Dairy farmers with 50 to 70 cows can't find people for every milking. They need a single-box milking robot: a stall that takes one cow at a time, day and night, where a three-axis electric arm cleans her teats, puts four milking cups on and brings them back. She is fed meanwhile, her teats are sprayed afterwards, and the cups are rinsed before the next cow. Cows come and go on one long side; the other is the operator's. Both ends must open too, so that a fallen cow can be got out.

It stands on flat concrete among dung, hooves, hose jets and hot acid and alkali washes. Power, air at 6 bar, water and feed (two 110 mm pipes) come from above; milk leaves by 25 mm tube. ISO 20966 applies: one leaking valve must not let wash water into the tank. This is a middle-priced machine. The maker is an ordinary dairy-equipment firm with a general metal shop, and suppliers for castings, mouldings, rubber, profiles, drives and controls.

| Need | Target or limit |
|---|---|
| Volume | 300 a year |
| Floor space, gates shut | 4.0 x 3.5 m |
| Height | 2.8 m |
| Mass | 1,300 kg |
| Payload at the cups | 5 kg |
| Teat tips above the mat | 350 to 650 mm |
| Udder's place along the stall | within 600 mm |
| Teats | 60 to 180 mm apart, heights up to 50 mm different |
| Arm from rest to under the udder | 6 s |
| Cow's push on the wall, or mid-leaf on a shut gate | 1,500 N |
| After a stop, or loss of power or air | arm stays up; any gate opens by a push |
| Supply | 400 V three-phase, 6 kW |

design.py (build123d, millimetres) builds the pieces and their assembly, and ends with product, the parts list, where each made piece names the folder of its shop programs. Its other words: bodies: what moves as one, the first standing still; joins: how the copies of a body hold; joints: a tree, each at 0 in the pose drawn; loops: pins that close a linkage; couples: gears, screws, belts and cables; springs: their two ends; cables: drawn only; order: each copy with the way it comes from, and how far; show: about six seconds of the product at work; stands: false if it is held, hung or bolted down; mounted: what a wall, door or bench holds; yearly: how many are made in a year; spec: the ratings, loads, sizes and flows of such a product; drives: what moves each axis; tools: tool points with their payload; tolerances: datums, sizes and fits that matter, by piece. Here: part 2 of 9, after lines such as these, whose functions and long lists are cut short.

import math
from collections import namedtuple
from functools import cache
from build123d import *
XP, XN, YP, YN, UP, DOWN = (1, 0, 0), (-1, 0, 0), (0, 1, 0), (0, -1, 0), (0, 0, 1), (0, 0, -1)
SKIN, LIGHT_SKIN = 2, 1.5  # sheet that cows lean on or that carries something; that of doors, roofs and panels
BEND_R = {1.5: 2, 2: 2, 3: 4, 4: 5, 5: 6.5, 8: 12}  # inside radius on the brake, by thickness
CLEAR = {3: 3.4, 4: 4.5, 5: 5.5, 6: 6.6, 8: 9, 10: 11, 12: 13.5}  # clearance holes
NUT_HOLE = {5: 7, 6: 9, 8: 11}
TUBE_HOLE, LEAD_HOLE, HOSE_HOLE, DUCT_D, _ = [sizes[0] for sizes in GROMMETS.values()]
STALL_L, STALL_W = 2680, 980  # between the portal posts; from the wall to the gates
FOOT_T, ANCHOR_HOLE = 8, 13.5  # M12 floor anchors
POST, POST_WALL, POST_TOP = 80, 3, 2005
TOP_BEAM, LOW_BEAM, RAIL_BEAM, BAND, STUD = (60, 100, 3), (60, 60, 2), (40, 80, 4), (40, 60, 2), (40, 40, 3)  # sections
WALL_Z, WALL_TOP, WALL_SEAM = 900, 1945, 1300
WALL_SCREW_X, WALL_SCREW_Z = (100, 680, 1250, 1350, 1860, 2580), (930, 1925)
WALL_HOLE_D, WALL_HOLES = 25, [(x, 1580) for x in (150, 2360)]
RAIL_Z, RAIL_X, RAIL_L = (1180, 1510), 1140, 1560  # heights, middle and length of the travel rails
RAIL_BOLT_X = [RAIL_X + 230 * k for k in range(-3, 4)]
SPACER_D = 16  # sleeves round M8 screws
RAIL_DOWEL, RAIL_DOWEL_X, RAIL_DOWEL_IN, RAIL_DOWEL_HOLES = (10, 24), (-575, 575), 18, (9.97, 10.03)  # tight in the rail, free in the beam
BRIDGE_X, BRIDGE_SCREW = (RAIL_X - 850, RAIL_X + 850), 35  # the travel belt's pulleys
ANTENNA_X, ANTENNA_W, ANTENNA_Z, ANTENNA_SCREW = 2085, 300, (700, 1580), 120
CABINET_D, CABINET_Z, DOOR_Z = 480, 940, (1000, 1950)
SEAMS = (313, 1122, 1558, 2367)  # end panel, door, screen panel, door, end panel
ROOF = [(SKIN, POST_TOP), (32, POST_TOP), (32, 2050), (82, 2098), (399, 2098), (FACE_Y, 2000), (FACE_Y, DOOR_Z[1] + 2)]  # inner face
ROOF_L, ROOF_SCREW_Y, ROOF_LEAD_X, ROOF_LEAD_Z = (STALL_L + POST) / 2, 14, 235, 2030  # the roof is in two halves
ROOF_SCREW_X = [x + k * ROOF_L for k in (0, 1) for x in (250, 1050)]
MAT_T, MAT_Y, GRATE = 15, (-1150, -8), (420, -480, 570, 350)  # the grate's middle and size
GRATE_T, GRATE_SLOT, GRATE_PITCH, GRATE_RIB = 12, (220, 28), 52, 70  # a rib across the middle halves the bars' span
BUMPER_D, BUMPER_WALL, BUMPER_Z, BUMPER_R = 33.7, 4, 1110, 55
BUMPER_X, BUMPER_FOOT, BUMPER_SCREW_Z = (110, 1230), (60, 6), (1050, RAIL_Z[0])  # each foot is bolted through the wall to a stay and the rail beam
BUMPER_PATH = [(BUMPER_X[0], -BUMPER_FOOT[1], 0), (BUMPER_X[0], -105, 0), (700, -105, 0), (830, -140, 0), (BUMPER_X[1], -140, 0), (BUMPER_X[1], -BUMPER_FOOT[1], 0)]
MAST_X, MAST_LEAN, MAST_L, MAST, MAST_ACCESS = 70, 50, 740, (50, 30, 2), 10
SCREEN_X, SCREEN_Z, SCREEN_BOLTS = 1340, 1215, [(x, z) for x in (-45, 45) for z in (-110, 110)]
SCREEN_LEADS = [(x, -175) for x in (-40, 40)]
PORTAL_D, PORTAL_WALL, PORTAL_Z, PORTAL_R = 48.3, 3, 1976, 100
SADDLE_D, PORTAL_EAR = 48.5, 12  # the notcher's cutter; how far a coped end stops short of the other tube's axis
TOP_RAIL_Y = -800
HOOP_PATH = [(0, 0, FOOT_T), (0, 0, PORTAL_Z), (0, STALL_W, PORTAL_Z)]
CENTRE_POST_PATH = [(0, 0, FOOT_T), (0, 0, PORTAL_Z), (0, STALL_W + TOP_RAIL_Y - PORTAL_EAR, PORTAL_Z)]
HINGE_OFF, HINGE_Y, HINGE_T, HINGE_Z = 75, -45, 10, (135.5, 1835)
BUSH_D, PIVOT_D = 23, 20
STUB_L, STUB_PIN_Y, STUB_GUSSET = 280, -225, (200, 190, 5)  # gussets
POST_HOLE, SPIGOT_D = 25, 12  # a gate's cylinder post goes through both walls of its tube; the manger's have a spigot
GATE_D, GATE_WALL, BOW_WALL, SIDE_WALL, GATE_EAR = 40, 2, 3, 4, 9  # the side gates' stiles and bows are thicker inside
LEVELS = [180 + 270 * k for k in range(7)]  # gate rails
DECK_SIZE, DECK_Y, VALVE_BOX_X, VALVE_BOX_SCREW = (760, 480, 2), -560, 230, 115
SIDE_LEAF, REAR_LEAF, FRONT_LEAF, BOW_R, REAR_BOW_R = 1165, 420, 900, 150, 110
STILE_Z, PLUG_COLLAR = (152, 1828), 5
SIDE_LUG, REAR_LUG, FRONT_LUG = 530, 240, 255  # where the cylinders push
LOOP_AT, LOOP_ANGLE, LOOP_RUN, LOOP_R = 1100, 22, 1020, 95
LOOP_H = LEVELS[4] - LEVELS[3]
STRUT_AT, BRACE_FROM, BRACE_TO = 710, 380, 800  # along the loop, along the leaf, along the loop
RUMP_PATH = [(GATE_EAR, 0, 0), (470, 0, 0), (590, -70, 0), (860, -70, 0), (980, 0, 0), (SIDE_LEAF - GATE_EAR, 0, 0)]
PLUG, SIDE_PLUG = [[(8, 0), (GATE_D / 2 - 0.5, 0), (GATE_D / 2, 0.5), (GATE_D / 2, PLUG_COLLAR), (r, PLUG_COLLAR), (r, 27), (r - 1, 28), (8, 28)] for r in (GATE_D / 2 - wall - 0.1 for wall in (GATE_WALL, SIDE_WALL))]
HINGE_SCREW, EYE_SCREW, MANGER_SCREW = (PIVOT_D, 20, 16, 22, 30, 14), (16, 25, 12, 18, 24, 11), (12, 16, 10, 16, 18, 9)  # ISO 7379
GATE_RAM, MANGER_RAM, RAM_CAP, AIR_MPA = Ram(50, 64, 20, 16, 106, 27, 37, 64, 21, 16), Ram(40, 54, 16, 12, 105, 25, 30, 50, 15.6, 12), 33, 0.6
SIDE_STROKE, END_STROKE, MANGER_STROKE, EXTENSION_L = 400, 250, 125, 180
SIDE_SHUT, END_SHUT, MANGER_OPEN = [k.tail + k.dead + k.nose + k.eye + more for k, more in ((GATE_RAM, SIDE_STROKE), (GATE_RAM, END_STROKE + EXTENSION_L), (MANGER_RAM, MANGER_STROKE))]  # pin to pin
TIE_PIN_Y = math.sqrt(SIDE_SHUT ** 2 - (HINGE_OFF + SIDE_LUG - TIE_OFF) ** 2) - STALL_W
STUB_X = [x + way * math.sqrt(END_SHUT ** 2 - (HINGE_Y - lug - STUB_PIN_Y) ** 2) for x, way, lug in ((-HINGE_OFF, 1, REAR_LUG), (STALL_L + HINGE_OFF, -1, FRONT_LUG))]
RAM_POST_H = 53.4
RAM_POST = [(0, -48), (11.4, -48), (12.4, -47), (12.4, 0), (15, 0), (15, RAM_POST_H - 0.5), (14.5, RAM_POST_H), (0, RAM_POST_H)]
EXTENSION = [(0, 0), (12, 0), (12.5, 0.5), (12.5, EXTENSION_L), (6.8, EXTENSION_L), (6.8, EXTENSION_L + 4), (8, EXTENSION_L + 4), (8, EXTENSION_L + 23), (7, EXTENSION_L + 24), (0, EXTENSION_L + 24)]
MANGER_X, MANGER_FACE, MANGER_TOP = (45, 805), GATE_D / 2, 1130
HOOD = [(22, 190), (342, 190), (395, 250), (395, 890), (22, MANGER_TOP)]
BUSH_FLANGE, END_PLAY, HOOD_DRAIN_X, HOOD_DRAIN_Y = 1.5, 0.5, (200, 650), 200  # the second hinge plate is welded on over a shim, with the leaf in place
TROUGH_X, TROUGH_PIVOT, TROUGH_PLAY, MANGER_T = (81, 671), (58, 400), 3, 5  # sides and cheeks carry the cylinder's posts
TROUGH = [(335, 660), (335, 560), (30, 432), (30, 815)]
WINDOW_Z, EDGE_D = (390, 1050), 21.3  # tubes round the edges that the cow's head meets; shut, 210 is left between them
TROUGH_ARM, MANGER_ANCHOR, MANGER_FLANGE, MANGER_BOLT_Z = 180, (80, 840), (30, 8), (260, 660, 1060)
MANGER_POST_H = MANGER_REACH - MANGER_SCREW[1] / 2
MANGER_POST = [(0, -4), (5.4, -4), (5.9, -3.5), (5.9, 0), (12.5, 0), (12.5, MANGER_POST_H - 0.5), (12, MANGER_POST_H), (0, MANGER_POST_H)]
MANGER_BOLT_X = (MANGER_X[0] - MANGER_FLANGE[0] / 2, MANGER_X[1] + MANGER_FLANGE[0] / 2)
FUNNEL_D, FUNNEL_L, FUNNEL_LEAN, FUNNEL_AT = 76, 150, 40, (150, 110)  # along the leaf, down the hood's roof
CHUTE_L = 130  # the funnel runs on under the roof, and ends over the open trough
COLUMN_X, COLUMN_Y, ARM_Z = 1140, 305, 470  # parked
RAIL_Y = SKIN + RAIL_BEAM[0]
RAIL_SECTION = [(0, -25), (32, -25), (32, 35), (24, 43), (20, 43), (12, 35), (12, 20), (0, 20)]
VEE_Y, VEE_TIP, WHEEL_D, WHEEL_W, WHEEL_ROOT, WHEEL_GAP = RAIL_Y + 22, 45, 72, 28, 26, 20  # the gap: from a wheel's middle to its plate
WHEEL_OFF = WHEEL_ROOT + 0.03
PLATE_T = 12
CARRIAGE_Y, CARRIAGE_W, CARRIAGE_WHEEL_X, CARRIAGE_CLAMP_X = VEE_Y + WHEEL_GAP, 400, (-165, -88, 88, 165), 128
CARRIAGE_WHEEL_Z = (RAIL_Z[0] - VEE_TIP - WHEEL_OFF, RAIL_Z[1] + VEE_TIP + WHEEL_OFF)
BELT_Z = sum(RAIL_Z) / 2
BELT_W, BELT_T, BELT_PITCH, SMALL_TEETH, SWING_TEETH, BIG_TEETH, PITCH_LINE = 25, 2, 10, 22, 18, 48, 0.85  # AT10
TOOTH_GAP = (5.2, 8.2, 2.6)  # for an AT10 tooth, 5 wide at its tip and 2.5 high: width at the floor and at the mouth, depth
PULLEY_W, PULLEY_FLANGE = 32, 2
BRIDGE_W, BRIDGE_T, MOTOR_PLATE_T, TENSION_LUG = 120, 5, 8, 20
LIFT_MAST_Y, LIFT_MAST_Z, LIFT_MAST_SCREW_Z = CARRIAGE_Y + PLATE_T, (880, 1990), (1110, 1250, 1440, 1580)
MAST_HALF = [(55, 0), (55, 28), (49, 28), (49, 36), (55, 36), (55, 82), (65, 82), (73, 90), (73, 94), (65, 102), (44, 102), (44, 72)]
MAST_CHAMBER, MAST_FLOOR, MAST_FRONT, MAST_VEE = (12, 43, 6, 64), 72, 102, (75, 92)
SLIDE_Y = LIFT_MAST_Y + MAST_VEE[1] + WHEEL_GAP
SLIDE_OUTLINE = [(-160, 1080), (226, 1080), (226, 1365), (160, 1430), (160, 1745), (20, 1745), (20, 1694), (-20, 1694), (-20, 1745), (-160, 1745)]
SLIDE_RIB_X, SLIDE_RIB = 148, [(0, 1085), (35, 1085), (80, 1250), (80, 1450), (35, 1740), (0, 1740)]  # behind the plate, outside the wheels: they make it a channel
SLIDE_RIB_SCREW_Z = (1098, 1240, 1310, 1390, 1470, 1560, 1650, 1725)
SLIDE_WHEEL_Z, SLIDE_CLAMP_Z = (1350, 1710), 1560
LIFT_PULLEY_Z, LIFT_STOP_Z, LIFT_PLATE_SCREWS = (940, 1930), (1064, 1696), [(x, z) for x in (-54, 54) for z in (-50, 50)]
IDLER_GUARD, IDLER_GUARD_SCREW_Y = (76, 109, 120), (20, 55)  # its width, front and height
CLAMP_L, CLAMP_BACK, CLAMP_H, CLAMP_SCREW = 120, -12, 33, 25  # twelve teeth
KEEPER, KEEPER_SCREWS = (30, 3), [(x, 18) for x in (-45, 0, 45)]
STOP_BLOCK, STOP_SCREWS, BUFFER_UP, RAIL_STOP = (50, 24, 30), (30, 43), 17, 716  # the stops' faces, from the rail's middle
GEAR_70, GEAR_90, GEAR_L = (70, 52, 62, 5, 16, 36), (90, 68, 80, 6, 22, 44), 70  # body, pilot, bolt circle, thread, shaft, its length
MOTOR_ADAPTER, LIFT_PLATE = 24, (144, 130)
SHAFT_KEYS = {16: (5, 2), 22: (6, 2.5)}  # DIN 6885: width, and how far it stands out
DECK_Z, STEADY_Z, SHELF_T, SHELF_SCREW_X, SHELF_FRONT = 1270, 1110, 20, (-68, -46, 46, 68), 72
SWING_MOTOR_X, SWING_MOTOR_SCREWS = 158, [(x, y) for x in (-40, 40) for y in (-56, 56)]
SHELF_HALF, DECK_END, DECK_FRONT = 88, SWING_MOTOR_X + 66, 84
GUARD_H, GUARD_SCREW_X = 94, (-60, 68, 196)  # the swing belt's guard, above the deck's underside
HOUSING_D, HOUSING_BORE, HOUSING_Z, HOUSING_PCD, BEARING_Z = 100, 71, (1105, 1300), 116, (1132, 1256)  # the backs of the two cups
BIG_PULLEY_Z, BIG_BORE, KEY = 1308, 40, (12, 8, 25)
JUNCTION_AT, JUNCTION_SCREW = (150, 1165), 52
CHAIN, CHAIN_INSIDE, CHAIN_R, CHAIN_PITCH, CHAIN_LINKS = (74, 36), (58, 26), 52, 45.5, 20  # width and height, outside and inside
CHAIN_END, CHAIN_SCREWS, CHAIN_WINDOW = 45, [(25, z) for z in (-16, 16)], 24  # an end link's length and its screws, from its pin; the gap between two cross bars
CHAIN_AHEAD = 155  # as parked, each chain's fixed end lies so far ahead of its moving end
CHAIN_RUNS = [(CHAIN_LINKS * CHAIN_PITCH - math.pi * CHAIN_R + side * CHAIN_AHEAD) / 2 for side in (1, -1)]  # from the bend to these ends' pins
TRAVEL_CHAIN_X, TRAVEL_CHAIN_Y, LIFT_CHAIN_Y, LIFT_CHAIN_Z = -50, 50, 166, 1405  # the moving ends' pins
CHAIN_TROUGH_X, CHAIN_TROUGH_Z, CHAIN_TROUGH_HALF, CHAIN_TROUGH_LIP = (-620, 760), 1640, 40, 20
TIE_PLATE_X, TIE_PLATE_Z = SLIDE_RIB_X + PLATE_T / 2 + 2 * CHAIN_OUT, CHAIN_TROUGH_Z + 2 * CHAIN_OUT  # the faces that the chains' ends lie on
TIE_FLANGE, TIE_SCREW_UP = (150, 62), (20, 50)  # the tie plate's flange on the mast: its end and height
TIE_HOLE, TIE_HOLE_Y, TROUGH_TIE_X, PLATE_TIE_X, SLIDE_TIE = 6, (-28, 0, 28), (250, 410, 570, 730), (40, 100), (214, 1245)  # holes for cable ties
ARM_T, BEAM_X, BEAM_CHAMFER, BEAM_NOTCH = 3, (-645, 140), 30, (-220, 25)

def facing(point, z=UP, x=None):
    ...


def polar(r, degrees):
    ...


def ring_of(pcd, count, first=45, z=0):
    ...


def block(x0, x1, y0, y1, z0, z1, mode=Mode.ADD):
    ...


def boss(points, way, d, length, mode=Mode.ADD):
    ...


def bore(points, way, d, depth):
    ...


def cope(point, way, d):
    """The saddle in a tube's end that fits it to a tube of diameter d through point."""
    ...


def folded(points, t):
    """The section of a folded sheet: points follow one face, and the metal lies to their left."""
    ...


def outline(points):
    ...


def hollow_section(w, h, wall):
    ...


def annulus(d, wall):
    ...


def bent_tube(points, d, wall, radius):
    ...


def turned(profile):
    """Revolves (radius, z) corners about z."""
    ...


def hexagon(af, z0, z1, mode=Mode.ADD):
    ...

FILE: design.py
def make_screen_panel():
    with BuildPart() as part:
        block(SEAMS[1] - SCREEN_X, SEAMS[2] - SCREEN_X, 0, SKIN, DOOR_Z[0] + 3 - SCREEN_Z, DOOR_Z[1] - SCREEN_Z)
        bore([(x, 0, z) for x, z in SCREEN_BOLTS], YP, NUT_HOLE[5], SKIN)
        bore([(x, 0, z) for x, z in SCREEN_LEADS], YP, LEAD_HOLE, SKIN)
    return part.part


def wall_sheet(x0, x1):
    """The rail bolts' heads stand through it."""
    holes = {WALL_HOLE_D: WALL_HOLES, SPACER_D + 2: [(x, z) for x in RAIL_BOLT_X for z in RAIL_Z], CLEAR[8]: [(x, z) for x in BUMPER_X for z in BUMPER_SCREW_Z],
             CLEAR[6]: [(x, z) for x in WALL_SCREW_X for z in WALL_SCREW_Z] + [(ANTENNA_X + side * ANTENNA_SCREW, z) for side in (-1, 1) for z in RAIL_Z]}
    with BuildPart() as part:
        block(x0, x1, 0, SKIN, WALL_Z, WALL_TOP)
        for d, points in holes.items():
            if inside := [(x, 0, z) for x, z in points if x0 < x < x1]:
                bore(inside, YP, d, SKIN)
    return part.part


def make_rear_wall():
    return wall_sheet(POST / 2 + 4, WALL_SEAM - 2)


def make_front_wall():
    return wall_sheet(WALL_SEAM + 2, STALL_L - POST / 2 - 4)


def make_bumper_rail():
    with BuildPart() as part:
        bent_tube(BUMPER_PATH, BUMPER_D, BUMPER_WALL, BUMPER_R)
    return part.part


def make_bumper_foot():
    """x across, y up from the floor."""
    (low, high), (wide, t) = BUMPER_SCREW_Z, BUMPER_FOOT
    with BuildPart() as part:
        with BuildSketch():
            with Locations((0, (low + high) / 2)):
                RectangleRounded(wide, high - low + 40, 15)
            with Locations((0, low), (0, high)):
                Circle(CLEAR[8] / 2, mode=Mode.SUBTRACT)
        extrude(amount=t)
    return part.part


def make_bumper_stay():
    """Stands between the low beam and the lower rail beam; the origin lies on the floor."""
    low = WALL_SCREW_Z[0] + LOW_BEAM[1] / 2
    with BuildPart() as part:
        extrude(Plane.XY.offset(low) * hollow_section(*STUD), amount=RAIL_Z[0] - RAIL_BEAM[1] / 2 - low)
        bore([(0, -STUD[0] / 2, BUMPER_SCREW_Z[0])], YP, NUT_HOLE[8], STUD[2])
    return part.part


def make_roof():
    with BuildPart() as part:
        extrude(Plane.YZ.offset(-POST / 2) * folded(ROOF, LIGHT_SKIN), amount=ROOF_L, dir=XP)
        bore([(x, ROOF_SCREW_Y, POST_TOP) for x in ROOF_SCREW_X[:2]], UP, CLEAR[6], LIGHT_SKIN)
        bore([(ROOF_LEAD_X, ROOF[1][0], ROOF_LEAD_Z)], YN, LEAD_HOLE, LIGHT_SKIN)  # leads to the mast, or to the gate valves
    return part.part


def make_gable():
    with BuildPart() as part:
        extrude(Plane.YZ * outline([(30, DOOR_Z[1] + 2), (CABINET_D, DOOR_Z[1] + 2), (CABINET_D, 2001), (400, 2100), (81, 2100), (30, 2051)]), amount=SKIN, dir=XP)
    return part.part


def make_mast():
    """Along z from the wall, to which its foot is mitred."""
    with BuildPart() as part:
        extrude(Plane.XY.offset(-50) * hollow_section(*MAST), amount=MAST_L + 50)
        split(bisect_by=Plane((0, 0, 0), z_dir=(0, -math.cos(math.radians(MAST_LEAN)), math.sin(math.radians(MAST_LEAN)))), keep=Keep.TOP)
        bore([(-MAST[0] / 2, 0, MAST_L - z) for z in (15, 45)], XP, MAST_ACCESS, MAST[2])
        bore([(MAST[0] / 2, 0, MAST_L - z) for z in (15, 45)], XN, CLEAR[5], MAST[2])
    return part.part


def make_cow_camera():
    """Reaches out along +x and looks down at the rump; the origin lies between its two tapped holes."""
    with BuildPart() as part:
        with BuildSketch(Plane.XZ):
            Polygon((0, -38), (130, -45), (115, 25), (0, 38), align=None)
        extrude(amount=42, both=True)
        fillet(part.edges().filter_by(Axis.Y), 6)
        bore([(0, *polar(r, 90 + MAST_LEAN)) for r in (-15, 15)], XP, 5, 14)
        bore([(80, y, -46) for y in (-18, 18)], UP, 24, 6)  # lenses
    return part.part


def make_tag_antenna():
    with BuildPart() as part:
        block(-ANTENNA_W / 2, ANTENNA_W / 2, -26, -6, *ANTENNA_Z)
        fillet(part.edges().filter_by(Axis.Y), 12)
        feet = [(side * ANTENNA_SCREW, 0, z) for side in (-1, 1) for z in RAIL_Z]
        boss(feet, YN, 24, 6)
        bore(feet, YN, CLEAR[6], 26)
    return part.part


def make_leg_reader():
    with BuildPart() as part:
        block(-28, 28, -34, 0, -50, 50)
        fillet(part.edges().filter_by(Axis.Y), 6)
        block(-12, 12, -6, 0, -72, 72)
        bore([(0, 0, z) for z in (-62, 62)], YN, CLEAR[5], 6)
    return part.part


def make_floor_mat():
    with BuildPart() as part:
        with BuildSketch():
            with Locations((STALL_L / 2, sum(MAT_Y) / 2)):
                Rectangle(STALL_L - 100, MAT_Y[1] - MAT_Y[0])
            with Locations((STALL_L / 2, MAT_Y[0])):
                RectangleRounded(100, 2 * (80 - STALL_W - MAT_Y[0]), 10, mode=Mode.SUBTRACT)
            with Locations(GRATE[:2]):
                RectangleRounded(GRATE[2] + 4, GRATE[3] + 4, 10, mode=Mode.SUBTRACT)
        extrude(amount=MAT_T)
    return part.part


def make_dung_grate():
    """Lies a little under the mat's face, which drains to it."""
    with BuildPart() as part:
        with BuildSketch():
            RectangleRounded(*GRATE[2:], 10)
            with GridLocations(GRATE_SLOT[0] + GRATE_RIB, GRATE_PITCH, 2, 6):
                SlotOverall(*GRATE_SLOT, mode=Mode.SUBTRACT)
        extrude(amount=GRATE_T)
    return part.part


# ---------------------------------------------------------------- portal

def make_portal_foot():
    with BuildPart() as part:
        with BuildSketch():
            RectangleRounded(80, 145, 8)
            with Locations((0, -52), (0, 52)):
                Circle(ANCHOR_HOLE / 2, mode=Mode.SUBTRACT)
            Circle(6, mode=Mode.SUBTRACT)  # drains the post
        extrude(amount=FOOT_T)
    return part.part


def post_hole(x, z, d):
    """Through both walls of a tube of diameter d that lies along x."""
    bore([(x, 0, z - d / 2)], UP, POST_HOLE, d)


def make_hoop():
    with BuildPart() as part:
        bent_tube(HOOP_PATH, PORTAL_D, PORTAL_WALL, PORTAL_R)
    return part.part


def make_centre_post():
    with BuildPart() as part:
        bent_tube(CENTRE_POST_PATH, PORTAL_D, PORTAL_WALL, PORTAL_R)
        cope((0, STALL_W + TOP_RAIL_Y, PORTAL_Z), XP, SADDLE_D)
    return part.part


def make_hoop_brace():
    with BuildPart() as part:
        extrude(Plane.YZ.offset(PORTAL_EAR) * annulus(GATE_D, GATE_WALL), amount=STALL_W - PORTAL_EAR)
        cope((0, 0, 0), UP, SADDLE_D)
    return part.part


def make_top_rail():
    with BuildPart() as part:
        extrude(Plane.YZ.offset(PORTAL_EAR) * annulus(PORTAL_D, PORTAL_WALL), amount=STALL_L - 2 * PORTAL_EAR)
        cope((0, 0, 0), YP, SADDLE_D)
        cope((STALL_L, 0, 0), YP, SADDLE_D)
        post_hole(STUB_X[0], 0, PORTAL_D)
    return part.part


def make_tie():
    with BuildPart() as part:
        extrude(Plane.YZ.offset(PORTAL_EAR) * annulus(PORTAL_D, PORTAL_WALL), amount=SKIN - TOP_RAIL_Y - PORTAL_EAR)
        cope((0, 0, 0), YP, SADDLE_D)
        post_hole(TIE_PIN_Y - TOP_RAIL_Y, 0, PORTAL_D)
    return part.part


def make_stub():
    with BuildPart() as part:
        extrude(Plane.YZ * annulus(PORTAL_D, PORTAL_WALL), amount=STUB_L)
        post_hole(SKIN - STUB_PIN_Y, 0, PORTAL_D)
    return part.part


def make_stub_gusset():
    """The origin lies in the corner between stub and top beam."""
    along_beam, along_stub, t = STUB_GUSSET
    with BuildPart() as part:
        extrude(outline([(10, 0), (along_beam, 0), (along_beam, -10), (10, -along_stub), (0, -along_stub), (0, -10)]), amount=t, dir=UP)
    return part.part


def make_top_plate():
    with BuildPart() as part:
        with BuildSketch():
            RectangleRounded(*DECK_SIZE[:2], 20)
            with Locations(*[(VALVE_BOX_X + side * VALVE_BOX_SCREW - 60, -130) for side in (-1, 1)]):
                Circle(NUT_HOLE[6] / 2, mode=Mode.SUBTRACT)
        extrude(amount=DECK_SIZE[2])
    return part.part


def hinge_plate(pivots):
    with BuildPart() as part:
        with BuildSketch():
            SlotCenterPoint(((min(0, *pivots) + max(pivots)) / 2, 0), (max(pivots), 0), 70)
            Circle(SADDLE_D / 2, mode=Mode.SUBTRACT)
            with Locations(*[(x, 0) for x in pivots]):
                Circle(BUSH_D / 2, mode=Mode.SUBTRACT)
        extrude(amount=HINGE_T)
    return part.part


def make_centre_hinge_plate():
    return hinge_plate((-HINGE_OFF, HINGE_OFF))


def make_hoop_hinge_plate():
    return hinge_plate((HINGE_OFF,))


def make_post_hinge_plate():
    """The origin lies on the post's face."""
    with BuildPart() as part:
        with BuildSketch() as plate:
            Polygon((-20, 0), (-20, -25), (45, HINGE_Y - 28), (HINGE_OFF + 28, HINGE_Y - 28), (HINGE_OFF + 28, HINGE_Y + 28), (POST / 2, HINGE_Y + 28), (POST / 2 - 8, 0), align=None)
            fillet(plate.vertices().group_by(Axis.X)[-1], 20)
            with Locations((HINGE_OFF, HINGE_Y)):
                Circle(BUSH_D / 2, mode=Mode.SUBTRACT)
        extrude(amount=HINGE_T)
    return part.part


def make_gate_valve_box():
    with BuildPart() as part:
        block(-100, 100, -70, 70, 0, 70)
        fillet(part.edges().filter_by(Axis.Z) + part.edges().group_by(Axis.Z)[-1], 8)
        block(-VALVE_BOX_SCREW - 12, VALVE_BOX_SCREW + 12, -15, 15, 0, 6)
        bore([(side * VALVE_BOX_SCREW, 0, 0) for side in (-1, 1)], UP, CLEAR[6], 6)
        boss([(-70, 40, 70)], UP, 24, 14)  # air dump knob
    return part.part


# ---------------------------------------------------------------- gates

def bow_path(leaf):
    return [(GATE_EAR, 0, LEVELS[-1]), (leaf, 0, LEVELS[-1]), (leaf, 0, LEVELS[0]), (GATE_EAR, 0, LEVELS[0])]


def on_loop(run, z=0):
    return *polar(run, -90 - LOOP_ANGLE), z


def loop_path():
    half = LOOP_H / 2
    return [(0, -GATE_EAR, half), (0, -LOOP_RUN, half), (0, -LOOP_RUN, -half), (0, -GATE_EAR, -half)]


def brace_line():
    """The brace's length, and its angle to the leaf."""
    x, y, _ = on_loop(BRACE_TO)
    return math.hypot(LOOP_AT + x - BRACE_FROM, y), math.degrees(math.atan2(y, LOOP_AT + x - BRACE_FROM))


def make_stile():
    with BuildPart() as part:
        extrude(annulus(GATE_D, GATE_WALL), amount=STILE_Z[1] - STILE_Z[0])
    return part.part


def make_stile_plug():
    with BuildPart() as part:
        turned(PLUG)
    return part.part


def make_side_stile():
    with BuildPart() as part:
        extrude(annulus(GATE_D, SIDE_WALL), amount=STILE_Z[1] - STILE_Z[0])
    return part.part


def make_side_stile_plug():
    with BuildPart() as part:
        turned(SIDE_PLUG)
    return part.part


def bow(leaf, radius, lug, wall=BOW_WALL):
    with BuildPart() as part:
        bent_tube(bow_path(leaf), GATE_D, wall, radius)
        for z in (LEVELS[0], LEVELS[-1]):
            cope((0, 0, z), UP, GATE_D)
        post_hole(lug, LEVELS[-1], GATE_D)
    return part.part


def make_side_bow():
    return bow(SIDE_LEAF, BOW_R, SIDE_LUG, SIDE_WALL)


def make_rear_bow():
    return bow(REAR_LEAF, REAR_BOW_R, REAR_LUG)


def make_front_bow():
    return bow(FRONT_LEAF, BOW_R, FRONT_LUG)


@cache
def coped_rail(span, first=UP, second=UP):
    with BuildPart() as part:
        extrude(Plane.YZ.offset(GATE_EAR) * annulus(GATE_D, GATE_WALL), amount=span - 2 * GATE_EAR)
        cope((0, 0, 0), first, GATE_D)
        cope((span, 0, 0), second, GATE_D)
    return part.part


def make_side_rail():
    return coped_rail(SIDE_LEAF)


def make_rear_rail():
    return coped_rail(REAR_LEAF)


def make_front_rail():
    return coped_rail(FRONT_LEAF)


def make_loop_strut():
    return coped_rail(LOOP_H)


def make_loop_brace():
    span, angle = brace_line()
    return coped_rail(span, (*polar(1, -angle), 0), (*polar(1, 90 - LOOP_ANGLE - angle), 0))


def make_rump_rail():
    with BuildPart() as part:
        bent_tube(RUMP_PATH, GATE_D, GATE_WALL, LOOP_R)
        cope((0, 0, 0), UP, GATE_D)
        cope((SIDE_LEAF, 0, 0), UP, GATE_D)
    return part.part


def make_guide_loop():
    with BuildPart() as part:
        bent_tube(loop_path(), GATE_D, GATE_WALL, LOOP_R)
        for z in (-LOOP_H / 2, LOOP_H / 2):
            cope((0, 0, z), (*polar(1, LOOP_ANGLE), 0), GATE_D)
    return part.part

def make_hinge_bush():
    with BuildPart() as part:
        turned([(10.05, -HINGE_T), (11, -HINGE_T), (BUSH_D / 2, 1 - HINGE_T), (BUSH_D / 2, 0), (15, 0), (15, BUSH_FLANGE), (10.05, BUSH_FLANGE)])
    return part.part


def make_cylinder_post():
    """Welded to both walls of its tube."""
    with BuildPart() as part:
        turned(RAM_POST)
        bore([(0, 0, RAM_POST_H)], DOWN, EYE_SCREW[2], 27)
    return part.part


def make_manger_post():
    with BuildPart() as part:
        turned(MANGER_POST)
        bore([(0, 0, MANGER_POST_H)], DOWN, MANGER_SCREW[2], 24)
    return part.part


@cache
def make_gate_cylinder(k, stroke):
    """Along z from its rear eye, whose pin lies along x; the ports face +y."""
    front = k.tail + k.dead + stroke
    with BuildPart() as part:
        for z in (k.tail, front - RAM_CAP):
            with BuildSketch(Plane.XY.offset(z)):
                RectangleRounded(k.size, k.size, 5)
            extrude(amount=RAM_CAP)
        with BuildSketch(Plane.XY.offset(k.tail + RAM_CAP)):
            RectangleRounded(k.size - 3, k.size - 3, 6)
            with PolarLocations(k.size / 2 - 1.5, 4):
                Rectangle(6, 6, mode=Mode.SUBTRACT)  # slots for the reed switches
        extrude(amount=front - k.tail - 2 * RAM_CAP)
        boss([(0, 0, front)], UP, k.rod + 20, 21)
        block(-k.eye_w / 2, k.eye_w / 2, -k.pin - 2, k.pin + 2, 0, k.tail)
        boss([(-k.eye_w / 2, 0, 0)], XP, 2 * k.pin + 4, k.eye_w)
        boss([(0, k.size / 2, z) for z in (k.tail + RAM_CAP / 2, front - RAM_CAP / 2)], YP, 15, 16)  # push-in flow controls
        if k == GATE_RAM:
            boss([(0, -k.size / 2, k.tail + RAM_CAP / 2)], YN, 26, 22)  # the end lock, with its pilot port
        bore([(-k.eye_w / 2, 0, 0)], XP, k.pin + 0.1, k.eye_w)
        bore([(0, 0, k.tail + RAM_CAP)], UP, k.bore, front - k.tail - 2 * RAM_CAP)
        bore([(0, 0, front - RAM_CAP)], UP, k.rod + 0.1, RAM_CAP + 21)
    return part.part


def rod_shoulder(k, stroke):
    return k.tail + k.dead + stroke + k.nose


@cache
def make_gate_piston(k, stroke):
    """Fully in, in its cylinder's frame."""
    back, face, shoulder, r = k.tail + RAM_CAP + 0.1, k.tail + k.dead - RAM_CAP - 0.1, rod_shoulder(k, stroke), k.thread / 2
    tip = shoulder + k.thread + 8
    with BuildPart() as part:
        turned([(0, back), (k.bore / 2 - 0.05, back), (k.bore / 2 - 0.05, face), (k.rod / 2, face), (k.rod / 2, shoulder), (r, shoulder), (r, tip - 1), (r - 1, tip), (0, tip)])
    return part.part


def make_rod_eye(k):
    with BuildPart() as part:
        boss([(0, 0, -k.eye)], UP, k.thread + 5, k.eye - k.pin - 2)
        hexagon(k.thread + 6, -k.eye, 7 - k.eye)
        boss([(-k.pin / 2, 0, 0)], XP, 2 * k.pin + 8, k.pin)
        boss([(-k.eye_w / 2, 0, 0)], XP, 1.5 * k.pin, k.eye_w)
        bore([(-k.eye_w / 2, 0, 0)], XP, k.pin + 0.1, k.eye_w)
        bore([(0, 0, -k.eye)], UP, k.thread, k.thread + 12)
    return part.part


def make_rod_extension():
    with BuildPart() as part:
        turned(EXTENSION)
        bore([(0, 0, 0)], UP, GATE_RAM.thread, 32)
    return part.part


# ---------------------------------------------------------------- manger

def hood_roof():
    """The roof's outer face: x along the leaf, from its upper edge."""
    (y0, z0), (y1, z1) = HOOD[-2:]
    return Plane((0, y1, z1), x_dir=XP, z_dir=(0, z1 - z0, y0 - y1))


def make_manger_face():
    with BuildPart() as part:
        block(-10, FRONT_LEAF + 10, MANGER_FACE, MANGER_FACE + SKIN, LEVELS[0] - 10, MANGER_TOP)
        chamfer(part.edges().filter_by(Axis.Y).group_by(Axis.Z)[0].sort_by(Axis.X)[-1], 90)
        block(TROUGH_X[0] - 6, TROUGH_X[1] + 6, 0, 50, *WINDOW_Z, Mode.SUBTRACT)
        bore([(x, MANGER_FACE, z) for x in MANGER_BOLT_X for z in MANGER_BOLT_Z], YP, CLEAR[8], SKIN)
    return part.part


def make_manger_flange():
    """By two of these the hood is bolted to the face; it comes off with trough and cylinder in it."""
    wide, t = MANGER_FLANGE
    with BuildPart() as part:
        block(-wide / 2, wide / 2, MANGER_BOLT_Z[0] - 25, MANGER_BOLT_Z[-1] + 25, 0, t)
        bore([(0, z, 0) for z in MANGER_BOLT_Z], UP, 8, t)
    return part.part


def edge_tube(length):
    with BuildPart() as part:
        extrude(annulus(EDGE_D, GATE_WALL), amount=length)
    return part.part


def make_trough_lip():
    return edge_tube(TROUGH_X[1] - TROUGH_X[0] - 2 * MANGER_T)


def make_window_rail():
    return edge_tube(TROUGH_X[1] - TROUGH_X[0] + 2 * EDGE_D)


def lever_angle(reach, arm, length):
    """At a pivot, between a cylinder's anchor, reach away, and its rod's pin on an arm."""
    return math.degrees(math.acos((reach ** 2 + arm ** 2 - length ** 2) / (2 * reach * arm)))


def ram_swing(k, reach, arm, shortest, stroke):
    """The degrees that the stroke gives, and the least torque as the cylinder pulls, in N m."""
    ends = [(lever_angle(reach, arm, length), length) for length in (shortest, shortest + stroke)]
    lever = min(reach * arm * math.sin(math.radians(angle)) / length for angle, length in ends)
    return math.floor(10 * (ends[1][0] - ends[0][0])) / 10, math.floor(AIR_MPA * math.pi / 4 * (k.bore ** 2 - k.rod ** 2) * lever / 1000)


def trough_lever():
    """The rod's pin, with the trough shut and the piston fully out."""
    dy, dz = [a - b for a, b in zip(MANGER_ANCHOR, TROUGH_PIVOT)]
    y, z = polar(TROUGH_ARM, math.degrees(math.atan2(dz, dy)) - lever_angle(math.hypot(dy, dz), TROUGH_ARM, MANGER_OPEN + MANGER_STROKE))
    return TROUGH_PIVOT[0] + y, TROUGH_PIVOT[1] + z


def make_manger_hood():
    (y0, z0), (y1, z1) = HOOD[-2:]
    short = 1.5 / math.hypot(y1 - y0, z1 - z0)  # keeps the sloping edge off the face
    with BuildPart() as part:
        extrude(Plane.YZ.offset(MANGER_X[0] + MANGER_T) * folded([*HOOD[:-1], (y1 + (y0 - y1) * short, z1 + (z0 - z1) * short)], SKIN), amount=MANGER_X[1] - MANGER_X[0] - 2 * MANGER_T, dir=XP)
        with BuildSketch(hood_roof()):
            with Locations(FUNNEL_AT):
                Ellipse((FUNNEL_D / 2 + 0.3) / math.cos(math.radians(FUNNEL_LEAN)) + SKIN / 2 * math.tan(math.radians(FUNNEL_LEAN)), FUNNEL_D / 2 + 0.3)
        extrude(amount=-SKIN, mode=Mode.SUBTRACT)
        bore([(x, HOOD_DRAIN_Y, HOOD[0][1]) for x in HOOD_DRAIN_X], UP, LEAD_HOLE, SKIN)  # drains, and the way for the air tubes
    return part.part


def make_manger_side():
    with BuildPart() as part:
        extrude(Plane.YZ * outline(HOOD), amount=MANGER_T, dir=XP)
        bore([(0, *TROUGH_PIVOT)], XP, 34, MANGER_T)
        bore([(0, *MANGER_ANCHOR)], XP, SPIGOT_D, MANGER_T)
    return part.part


def make_pivot_plate():
    with BuildPart() as part:
        with BuildSketch():
            RectangleRounded(60, 60, 8)
            Circle(BUSH_D / 2, mode=Mode.SUBTRACT)
        extrude(amount=HINGE_T)
    return part.part


def make_feed_funnel():
    """Passes through the hood's roof, which it meets at z = 0."""
    with BuildPart() as part:
        extrude(Plane.XY.offset(-CHUTE_L) * annulus(FUNNEL_D, SKIN), amount=FUNNEL_L + CHUTE_L)
    return part.part


def make_trough():
    with BuildPart() as part:
        extrude(Plane.YZ.offset(TROUGH_X[0] + MANGER_T) * folded(TROUGH[::-1], SKIN), amount=TROUGH_X[1] - TROUGH_X[0] - 2 * MANGER_T, dir=XP)
    return part.part


def make_trough_cheek():
    with BuildPart() as part:
        with BuildSketch(Plane.YZ) as cheek:
            Polygon((28, 832), (28, 420), (36, 370), (278, 376), (339, 556), (339, 664), (180, 800), align=None)
            fillet(cheek.vertices(), 12)
            with Locations(TROUGH_PIVOT):
                Circle(GATE_D / 2 + 0.15, mode=Mode.SUBTRACT)
            with Locations(trough_lever()):
                Circle(SPIGOT_D / 2, mode=Mode.SUBTRACT)
        extrude(amount=MANGER_T)
    return part.part


def axle_span():
    """Between the flanges of the trough's bushes, less end play."""
    inset = MANGER_T + HINGE_T + BUSH_FLANGE + TROUGH_PLAY / 2
    return MANGER_X[0] + inset, MANGER_X[1] - inset


def make_trough_axle():
    with BuildPart() as part:
        extrude(annulus(GATE_D, GATE_WALL), amount=axle_span()[1] - axle_span()[0] - 2 * PLUG_COLLAR)
    return part.part


def ram(k, anchor, eye, pin, stroke, out=0):
    """The places of a cylinder, its piston, the rod's shoulder and its eye, and how far the piston is out."""
    line = Vector(eye) - Vector(anchor)
    place = facing(anchor, line, pin)
    return {"kind": k, "body": place, "piston": place * Pos(0, 0, out), "shoulder": place * Pos(0, 0, rod_shoulder(k, stroke) + out), "eye": place * Pos(0, 0, line.length), "out": out, "stroke": stroke}


# ---------------------------------------------------------------- travel and lift

def tip_radius(teeth):
    return teeth * BELT_PITCH / (2 * math.pi) - PITCH_LINE


def make_travel_rail():
    with BuildPart() as part:
        extrude(Plane.YZ * outline(RAIL_SECTION), amount=RAIL_L / 2, both=True)
        bore([(x - RAIL_X, 0, 0) for x in RAIL_BOLT_X], YP, 8, 32)
        bore([(x, 0, 0) for x in RAIL_DOWEL_X], YP, RAIL_DOWEL_HOLES[0], RAIL_DOWEL_IN + 4)
        bore([(side * (RAIL_STOP + x), 32, 0) for side in (-1, 1) for x in STOP_SCREWS], YN, 6, 18)
    return part.part


def make_guide_wheel():
    """Its middle lies on z = 0."""
    half, rim, vee = WHEEL_W / 2, WHEEL_D / 2, WHEEL_D / 2 - WHEEL_ROOT
    with BuildPart() as part:
        turned([(16.05, -half), (rim, -half), (rim, -vee), (WHEEL_ROOT, 0), (rim, vee), (rim, half), (16.05, half), (16.05, 10), (14.05, 10), (14.05, -10), (16.05, -10)])
    return part.part


def make_wheel_stud():
    """The shoulder sets the wheel off its plate."""
    half, end = WHEEL_W / 2, WHEEL_GAP + PLATE_T + 14
    with BuildPart() as part:
        turned([(0, -half), (16, -half), (16, -10.05), (14, -10.05), (14, 10.05), (16, 10.05), (16, half), (12, half), (12, WHEEL_GAP), (6, WHEEL_GAP), (6, end), (0, end)])
        hexagon(6, end - 7, end, Mode.SUBTRACT)
    return part.part


def make_carriage_plate():
    """x along the rails, y up."""
    with BuildPart() as part:
        with BuildSketch():
            RectangleRounded(CARRIAGE_W, CARRIAGE_WHEEL_Z[1] - CARRIAGE_WHEEL_Z[0] + 70, 20)
            with Locations(*[(x, z - BELT_Z) for x in CARRIAGE_WHEEL_X for z in CARRIAGE_WHEEL_Z]):
                Circle(6.05, mode=Mode.SUBTRACT)
            with Locations(*[(0, z - BELT_Z) for z in LIFT_MAST_SCREW_Z]):
                Circle(CLEAR[8] / 2, mode=Mode.SUBTRACT)
            with Locations(*[(CARRIAGE_CLAMP_X + side * CLAMP_SCREW, 6) for side in (-1, 1)]):
                Circle(CLEAR[8] / 2, mode=Mode.SUBTRACT)
            with GridLocations(260, 270, 2, 2):
                RectangleRounded(80, 100, 20, mode=Mode.SUBTRACT)
        extrude(amount=-PLATE_T)
    return part.part


def make_lift_mast():
    """An extrusion with a vee on each side and a channel for the belt; the origin lies on the floor under its back."""
    x0, x1, y0, y1 = MAST_CHAMBER
    with BuildPart() as part:
        extrude(Plane.XY.offset(LIFT_MAST_Z[0]) * outline(MAST_HALF + [(-x, y) for x, y in MAST_HALF[::-1]]), amount=LIFT_MAST_Z[1] - LIFT_MAST_Z[0], dir=UP)
        for side in (-1, 1):
            block(side * x0, side * x1, y0, y1, *LIFT_MAST_Z, Mode.SUBTRACT)
        bore([(0, 0, z) for z in LIFT_MAST_SCREW_Z], YP, 8, 24)
        bore([(0, 0, TIE_PLATE_Z + z) for z in TIE_SCREW_UP], YP, 5, 16)
        bore([(0, MAST_FLOOR, LIFT_PULLEY_Z[0])], YN, 12, 28)
        bore([(0, y, LIFT_MAST_Z[0]) for y in IDLER_GUARD_SCREW_Y], UP, 5, 16)
        bore([(0, MAST_FLOOR, z + side * s) for z, side in zip(LIFT_STOP_Z, (-1, 1)) for s in STOP_SCREWS], YN, 6, 18)
        bore([(x, MAST_FRONT, LIFT_PULLEY_Z[1] + z) for x, z in LIFT_PLATE_SCREWS], YN, 8, 18)
    return part.part


def make_slide_plate():
    """x along the rails, y up from the floor."""
    with BuildPart() as part:
        with BuildSketch() as plate:
            Polygon(*SLIDE_OUTLINE, align=None)
            fillet(plate.vertices(), 15)
            with Locations(*[(side * (MAST_VEE[0] + WHEEL_OFF), z) for side in (-1, 1) for z in SLIDE_WHEEL_Z]):
                Circle(6.05, mode=Mode.SUBTRACT)
            with Locations(*[(x, z + SHELF_T / 2) for x in SHELF_SCREW_X for z in (STEADY_Z, DECK_Z)], *[(6, SLIDE_CLAMP_Z + side * CLAMP_SCREW) for side in (-1, 1)]):
                Circle(CLEAR[8] / 2, mode=Mode.SUBTRACT)
            with Locations(*[(JUNCTION_AT[0] + side * JUNCTION_SCREW, JUNCTION_AT[1]) for side in (-1, 1)]):
                Circle(3, mode=Mode.SUBTRACT)
            with Locations(*[(side * SLIDE_RIB_X, z) for side in (-1, 1) for z in SLIDE_RIB_SCREW_Z], SLIDE_TIE):
                Circle(CLEAR[6] / 2, mode=Mode.SUBTRACT)
            with Locations((-68, 1530), (78, 1530)):
                RectangleRounded(60, 240, 20, mode=Mode.SUBTRACT)
        extrude(amount=-PLATE_T)
    return part.part


def make_slide_rib():
    """x back from the slide plate, y up from the floor."""
    with BuildPart() as part:
        with BuildSketch() as rib:
            Polygon(*SLIDE_RIB, align=None)
            fillet(rib.vertices().filter_by_position(Axis.X, 1, 100), 10)
        extrude(amount=PLATE_T / 2, both=True)
        bore([(0, z, 0) for z in SLIDE_RIB_SCREW_Z], XP, 6, 18)
        bore([(SLIDE_Y - LIFT_CHAIN_Y + across, LIFT_CHAIN_Z + up, -PLATE_T / 2) for up, across in CHAIN_SCREWS], UP, 5, PLATE_T)
    return part.part


def make_idler_guard():
    """Closes the foot of the mast's channel, and the front of the lift's idler; the origin lies under the mast's back."""
    wide, front, high = IDLER_GUARD
    with BuildPart() as part:
        extrude(Plane.YZ * folded([(front, high), (front, 0), (8, 0)], SKIN), amount=wide / 2, both=True)
        bore([(0, y, 0) for y in IDLER_GUARD_SCREW_Y], DOWN, CLEAR[5], SKIN)
    return part.part


def clamp_gaps():
    return [BELT_PITCH * (k + 0.5) - CLAMP_L / 2 for k in range(CLAMP_L // BELT_PITCH)]


def make_belt_clamp():
    """The jaw that the belt's teeth lie in; y runs from the middle between the belt's two runs."""
    r, (floor, mouth, depth) = tip_radius(SMALL_TEETH), TOOTH_GAP
    with BuildPart() as part:
        block(-CLAMP_L / 2, CLAMP_L / 2, CLAMP_BACK, r, 0, CLAMP_H)
        with BuildSketch():
            with Locations(*[(x, r) for x in clamp_gaps()]):
                Polygon((-mouth / 2, 0), (-floor / 2, -depth), (floor / 2, -depth), (mouth / 2, 0), align=None)
        extrude(amount=CLAMP_H, mode=Mode.SUBTRACT)
        bore([(side * CLAMP_SCREW, 6, 0) for side in (-1, 1)], UP, 8, 24)
        bore([(x, y, CLAMP_H) for x, y in KEEPER_SCREWS], DOWN, 5, 18)
    return part.part


def keeper_corner():
    return tip_radius(SMALL_TEETH) + BELT_T + KEEPER[1], CLAMP_H + KEEPER[1]


def make_belt_keeper():
    """An angle: one leg holds the belt's teeth in the jaw, the other closes the side."""
    leg, t = KEEPER
    with BuildPart() as part:
        extrude(Plane.YZ * outline([(0, 0), (leg, 0), (leg, t), (t, t), (t, leg), (0, leg)]), amount=CLAMP_L / 2, both=True)
        bore([(x, keeper_corner()[0] - y, 0) for x, y in KEEPER_SCREWS], UP, CLEAR[5], t)
    return part.part


def make_tie_plate():
    """Reaches from the mast's back round the slide's way; the origin lies on the column's x and the wall, level with its underside."""
    (end, high), half = TIE_FLANGE, CHAIN[0] / 2 + 3
    rear, relief, neck, foot = TRAVEL_CHAIN_Y - half, LIFT_MAST_Y - 12, TIE_PLATE_X - 14, LIFT_CHAIN_Z + CHAIN_AHEAD - TIE_PLATE_Z
    with BuildPart() as part:
        extrude(Plane.YZ.offset(TRAVEL_CHAIN_X) * folded([(rear, 0), (LIFT_MAST_Y, 0), (LIFT_MAST_Y, high)], ARM_T), amount=end - TRAVEL_CHAIN_X, dir=XP)
        with BuildSketch() as deck:
            Polygon((end, rear), (end + 65, rear), (neck, LIFT_CHAIN_Y - half), (neck, LIFT_CHAIN_Y + half), (neck - 15, LIFT_CHAIN_Y + half), (end + 35, relief), (end, relief), align=None)
            fillet(deck.vertices().filter_by_position(Axis.X, end + 1, neck - 1), 12)
        extrude(amount=ARM_T)
        extrude(Plane.XZ.offset(-LIFT_CHAIN_Y) * folded([(neck, 0), (TIE_PLATE_X, 0), (TIE_PLATE_X, foot)], ARM_T), amount=half, both=True)
        bore([(0, LIFT_MAST_Y, z) for z in TIE_SCREW_UP], YN, CLEAR[5], ARM_T)
        bore([(TRAVEL_CHAIN_X + x, TRAVEL_CHAIN_Y + y, 0) for x, y in CHAIN_SCREWS], UP, NUT_HOLE[5], ARM_T)
        bore([(TIE_PLATE_X, LIFT_CHAIN_Y + y, foot + z) for z, y in CHAIN_SCREWS], XP, NUT_HOLE[5], ARM_T)
        bore([(x, TRAVEL_CHAIN_Y + y, 0) for x in PLATE_TIE_X for y in TIE_HOLE_Y], UP, TIE_HOLE, ARM_T)
    return part.part


def make_chain_trough():
    """Stands on the upper rail beam, and carries the travel chain's lower run and the leads that feed it; the origin lies on its floor, on the column's x."""
    (first, last), half, foot = CHAIN_TROUGH_X, CHAIN_TROUGH_HALF, RAIL_Z[1] + RAIL_BEAM[1] / 2 - CHAIN_TROUGH_Z
    with BuildPart() as part:
        extrude(Plane.YZ.offset(first) * folded([(half, CHAIN_TROUGH_LIP), (half, 0), (-half, 0), (-half, foot)], LIGHT_SKIN), amount=last - first, dir=XP)
        bore([(TRAVEL_CHAIN_X + CHAIN_AHEAD + x, y, 0) for x, y in CHAIN_SCREWS], DOWN, NUT_HOLE[5], LIGHT_SKIN)
        bore([(x, y, 0) for x in TROUGH_TIE_X for y in TIE_HOLE_Y], DOWN, TIE_HOLE, LIGHT_SKIN)
    return part.part


def chain_band(high):
    with BuildSketch() as band:
        Circle(CHAIN_R + high / 2)
        Circle(CHAIN_R - high / 2, mode=Mode.SUBTRACT)
        split(bisect_by=Plane.YZ, keep=Keep.BOTTOM)
        for side, run in zip((-1, 1), CHAIN_RUNS):
            with Locations((0, side * CHAIN_R)):
                Rectangle(run + CHAIN_END, high, align=(Align.MIN, Align.CENTER))
    return band.sketch


def make_energy_chain():
    """x runs from the bend's centre along the runs, of which the fixed one lies at -y."""
    start, end, r = (0, -CHAIN_R), (0, CHAIN_R), CHAIN_R
    path = Wire([Edge.make_line((CHAIN_RUNS[0], -r), start), Edge.make_three_point_arc(start, (-r, 0), end), Edge.make_line(end, (CHAIN_RUNS[1], r))])
    with BuildPart() as part:  # one solid, without its pins, shelves and combs
        for (wide, high), mode in ((CHAIN, Mode.ADD), (CHAIN_INSIDE, Mode.SUBTRACT)):
            extrude(chain_band(high), amount=wide / 2, both=True, mode=mode)
        with Locations(*[facing(path @ (k / CHAIN_LINKS), UP, path % (k / CHAIN_LINKS)) for k in range(CHAIN_LINKS + 1)]):
            Box(CHAIN_WINDOW, CHAIN[1] + 6, CHAIN_INSIDE[0], mode=Mode.SUBTRACT)
        for side, run in zip((-1, 1), CHAIN_RUNS):  # an end link is open on the inner side, and screwed down by its floor
            block(run, run + CHAIN_END, 0, side * r, -CHAIN_INSIDE[0] / 2, CHAIN_INSIDE[0] / 2, Mode.SUBTRACT)
            bore([(run + x, side * r, z) for x, z in CHAIN_SCREWS], (0, side, 0), CLEAR[5], CHAIN[1])
    return part.part


def make_stop_block():
    long, wide, high = STOP_BLOCK
    with BuildPart() as part:
        block(0, long, -wide / 2, wide / 2, 0, high)
        bore([(x, 0, 0) for x in STOP_SCREWS], UP, CLEAR[6], high)
        bore([(0, 0, BUFFER_UP)], XP, 6, 17)
    return part.part


def make_buffer(d, high):
    with BuildPart() as part:
        turned([(0, -12), (3, -12), (3, 0), (d / 2, 0), (d / 2, high - 2), (d / 2 - 2, high), (0, high)])
    return part.part


def gear_holes(gear):
    bore([(0, 0, -20)], UP, gear[1] + 0.2, 40)
    bore(ring_of(gear[2], 4, z=-20), UP, CLEAR[gear[3]], 40)


def bridge(gear):
    """Spans the rail beams, with slots that tension the belt. y is up; z = 0 is the crown's outer face."""
    reach, foot = RAIL_Z[1] - BELT_Z, RAIL_Y - CARRIAGE_Y - BRIDGE_T
    with BuildPart() as part:
        extrude(Plane.YZ * folded([(-reach - 25, foot), (-90, foot), (-70, -BRIDGE_T), (70, -BRIDGE_T), (90, foot), (reach + 25, foot)], BRIDGE_T), amount=BRIDGE_W / 2, both=True)
        with BuildSketch(Plane.XY.offset(foot)):
            with GridLocations(2 * BRIDGE_SCREW, 2 * reach, 2, 2):
                SlotCenterToCenter(12, CLEAR[8])
        extrude(amount=BRIDGE_T, mode=Mode.SUBTRACT)
        if gear:
            gear_holes(gear)
        else:
            bore([(0, 0, 0)], DOWN, 12.2, BRIDGE_T)
    return part.part


def make_motor_bridge():
    return bridge(GEAR_70)


def make_idler_bridge():
    return bridge(None)


def make_tension_lug():
    """Stands on the idler's bridge; its bolt pushes on the rail's end."""
    with BuildPart() as part:
        block(-TENSION_LUG / 2, TENSION_LUG / 2, -TENSION_LUG / 2, TENSION_LUG / 2, 0, MOTOR_PLATE_T)
        bore([(0, 0, 0)], UP, 8, MOTOR_PLATE_T)
    return part.part


def make_lift_motor_plate():
    """Set screws in its upper edge bear on the fixing screws, and draw it along its slots to tension the belt."""
    with BuildPart() as part:
        with BuildSketch():
            RectangleRounded(*LIFT_PLATE, 10)
            with Locations(*LIFT_PLATE_SCREWS):
                SlotCenterToCenter(8, CLEAR[8], 90, mode=Mode.SUBTRACT)
        extrude(amount=-MOTOR_PLATE_T)
        gear_holes(GEAR_90)
        bore([(x, LIFT_PLATE[1] / 2, -MOTOR_PLATE_T / 2) for x, y in LIFT_PLATE_SCREWS if y > 0], YN, 4, 12)
    return part.part


def make_swing_motor_plate():
    with BuildPart() as part:
        with BuildSketch():
            RectangleRounded(120, 140, 10)
            with Locations(*SWING_MOTOR_SCREWS):
                SlotCenterToCenter(8, CLEAR[8], mode=Mode.SUBTRACT)
        extrude(amount=-MOTOR_PLATE_T)
        gear_holes(GEAR_70)
        bore([(60, y, -MOTOR_PLATE_T / 2) for x, y in SWING_MOTOR_SCREWS if x > 0], XN, 4, 16)  # set screws that tension the belt
    return part.part


@cache
def make_gearbox(gear):
    """Its flange lies on z = 0, the shaft points to -z. The larger size turns the corner to its motor."""
    d, pilot, pcd, screw, shaft, _ = gear
    with BuildPart() as part:
        boss([(0, 0, -3)], UP, pilot, 3)
        boss([(0, 0, 0)], UP, d, GEAR_L)
        block(-d / 2, d / 2, -d / 2, d / 2, GEAR_L, GEAR_L + (MOTOR_ADAPTER if gear == GEAR_70 else d))
        bore([(0, 0, -3)], UP, shaft + 0.1, 30)
        bore([(0, 0, 17)], UP, shaft + 10.1, 10)
        bore(ring_of(pcd, 4), UP, screw, 12)
    return part.part


@cache
def make_gear_shaft(gear):
    shaft, length = gear[4:]
    wide, proud = SHAFT_KEYS[shaft]
    with BuildPart() as part:
        turned([(0, -length), (shaft / 2 - 1, -length), (shaft / 2, 1 - length), (shaft / 2, 17.05), (shaft / 2 + 5, 17.05), (shaft / 2 + 5, 26.95), (0, 26.95)])
        block(0, shaft / 2 + proud, -wide / 2, wide / 2, 2 - length, -10)  # key
    return part.part


@cache
def make_servo(size, length):
    with BuildPart() as part:
        block(-size / 2, size / 2, -size / 2, size / 2, 0, length - 28)
        chamfer(part.edges().filter_by(Axis.Z), size / 8)
        block(-size / 2, size / 2, -size / 2, size / 2, 0, 8)
        boss([(0, 0, length - 28)], UP, size - 6, 28)  # encoder
        boss([(0, size / 2 - 5, length - z) for z in (14, 44)], YP, 20, 27)  # encoder and power plugs
    return part.part


@cache
def make_pulley(teeth, shaft):
    """Its middle lies on z = 0; the keyway lies toward +x."""
    r, half = tip_radius(teeth), PULLEY_W / 2
    with BuildPart() as part:
        with BuildSketch():
            Circle(r)
            with PolarLocations(r, teeth, start_angle=180 / teeth + 180):
                Trapezoid(6.6, 5.2, 65, rotation=90, mode=Mode.SUBTRACT)
        extrude(amount=half - PULLEY_FLANGE, both=True)
        boss([(0, 0, -half), (0, 0, half - PULLEY_FLANGE)], UP, 2 * r + 8, PULLEY_FLANGE)
        bore([(0, 0, -half)], UP, shaft, PULLEY_W)
        if teeth == BIG_TEETH:
            block(0, shaft / 2 + 3.3, -KEY[0] / 2, KEY[0] / 2, -half, half, Mode.SUBTRACT)
            bore(ring_of(96, 6, 30, -half), UP, 34, PULLEY_W)
        elif shaft in SHAFT_KEYS:
            wide, proud = SHAFT_KEYS[shaft]
            block(0, shaft / 2 + proud + 0.3, -wide / 2, wide / 2, -half, half, Mode.SUBTRACT)
            bore([(0, 0, 0)], XN, 5, r)
        else:
            bore([(0, 0, -half), (0, 0, half - 4)], UP, shaft + 4, 4)
    return part.part


def make_idler_stud():
    half = PULLEY_W / 2
    with BuildPart() as part:
        turned([(0, -half), (13, -half), (13, 3.95 - half), (11, 3.95 - half), (11, half - 3.95), (13, half - 3.95), (13, WHEEL_GAP), (6, WHEEL_GAP), (6, WHEEL_GAP + 20), (0, WHEEL_GAP + 20)])
        hexagon(8, -half, 8 - half, Mode.SUBTRACT)
    return part.part

@cache
def make_belt(centres, first=SMALL_TEETH, second=SMALL_TEETH):
    """The belt's back, round a pulley at the origin and another along x; its teeth are left off"""
    def wrap(extra):
        r1, r2 = tip_radius(first) + extra, tip_radius(second) + extra
        angle = math.degrees(math.acos((r1 - r2) / centres))
        (x1, y1), (x2, y2) = polar(r1, angle), polar(r2, angle)
        return Wire([Edge.make_line((x1, y1), (centres + x2, y2)), Edge.make_three_point_arc((centres + x2, y2), (centres + r2, 0), (centres + x2, -y2)),
                     Edge.make_line((centres + x2, -y2), (x1, -y1)), Edge.make_three_point_arc((x1, -y1), (-r1, 0), (x1, y1))])
    with BuildPart() as part:
        extrude(Face(wrap(BELT_T), [wrap(0)]), amount=BELT_W / 2, both=True)
    return part.part


# ---------------------------------------------------------------- swing: z as in the parked arm

def shelf_outline(right, front=SHELF_FRONT, corner=20):
    back = SLIDE_Y + PLATE_T - COLUMN_Y
    with BuildSketch() as shelf:
        Polygon((-SHELF_HALF, back), (right, back), (right, front), (-SHELF_HALF, front), align=None)
        fillet(shelf.vertices().group_by(Axis.Y)[-1], corner)
        Circle(HOUSING_D / 2, mode=Mode.SUBTRACT)
    return shelf.sketch


def shelf_holes():
    bore([(x, SLIDE_Y + PLATE_T - COLUMN_Y, SHELF_T / 2) for x in SHELF_SCREW_X], YP, 8, 24)


def deck_outline():
    return shelf_outline(DECK_END, DECK_FRONT, 4)


def make_swing_deck():
    with BuildPart() as part:
        extrude(deck_outline(), amount=SHELF_T)
        shelf_holes()
        bore(ring_of(HOUSING_PCD, 4), UP, 6, SHELF_T)
        bore([(SWING_MOTOR_X + x, y, 0) for x, y in SWING_MOTOR_SCREWS], UP, 8, SHELF_T)
        bore([(x, DECK_FRONT, SHELF_T / 2) for x in GUARD_SCREW_X], YN, 5, 16)
    return part.part


def make_belt_guard():
    """With the deck below and the slide plate behind, it shuts the swing belt in; it slides on from the front, round the gearbox."""
    t, back, (left, right) = LIGHT_SKIN, SLIDE_Y + PLATE_T - COLUMN_Y + 1, (-SHELF_HALF - 0.3, DECK_END + 0.3)
    corner, way = BEND_R[t] + 0.5, GEAR_70[0] + 10
    with BuildPart() as part:
        extrude(Plane.XZ.offset(-back) * folded([(left, 0), (left, GUARD_H), (right, GUARD_H), (right, 0)], t), amount=DECK_FRONT - corner - back, dir=YP)
        extrude(Plane.YZ.offset(left + corner) * folded([(back, GUARD_H), (DECK_FRONT, GUARD_H), (DECK_FRONT, 0)], t), amount=right - left - 2 * corner, dir=XP)
        bore([(SWING_MOTOR_X, 0, GUARD_H)], UP, way, t)
        block(SWING_MOTOR_X - way / 2, SWING_MOTOR_X + way / 2, back, 0, GUARD_H, GUARD_H + t, Mode.SUBTRACT)
        bore([(x, DECK_FRONT, SHELF_T / 2) for x in GUARD_SCREW_X], YP, CLEAR[5], t)
    return part.part
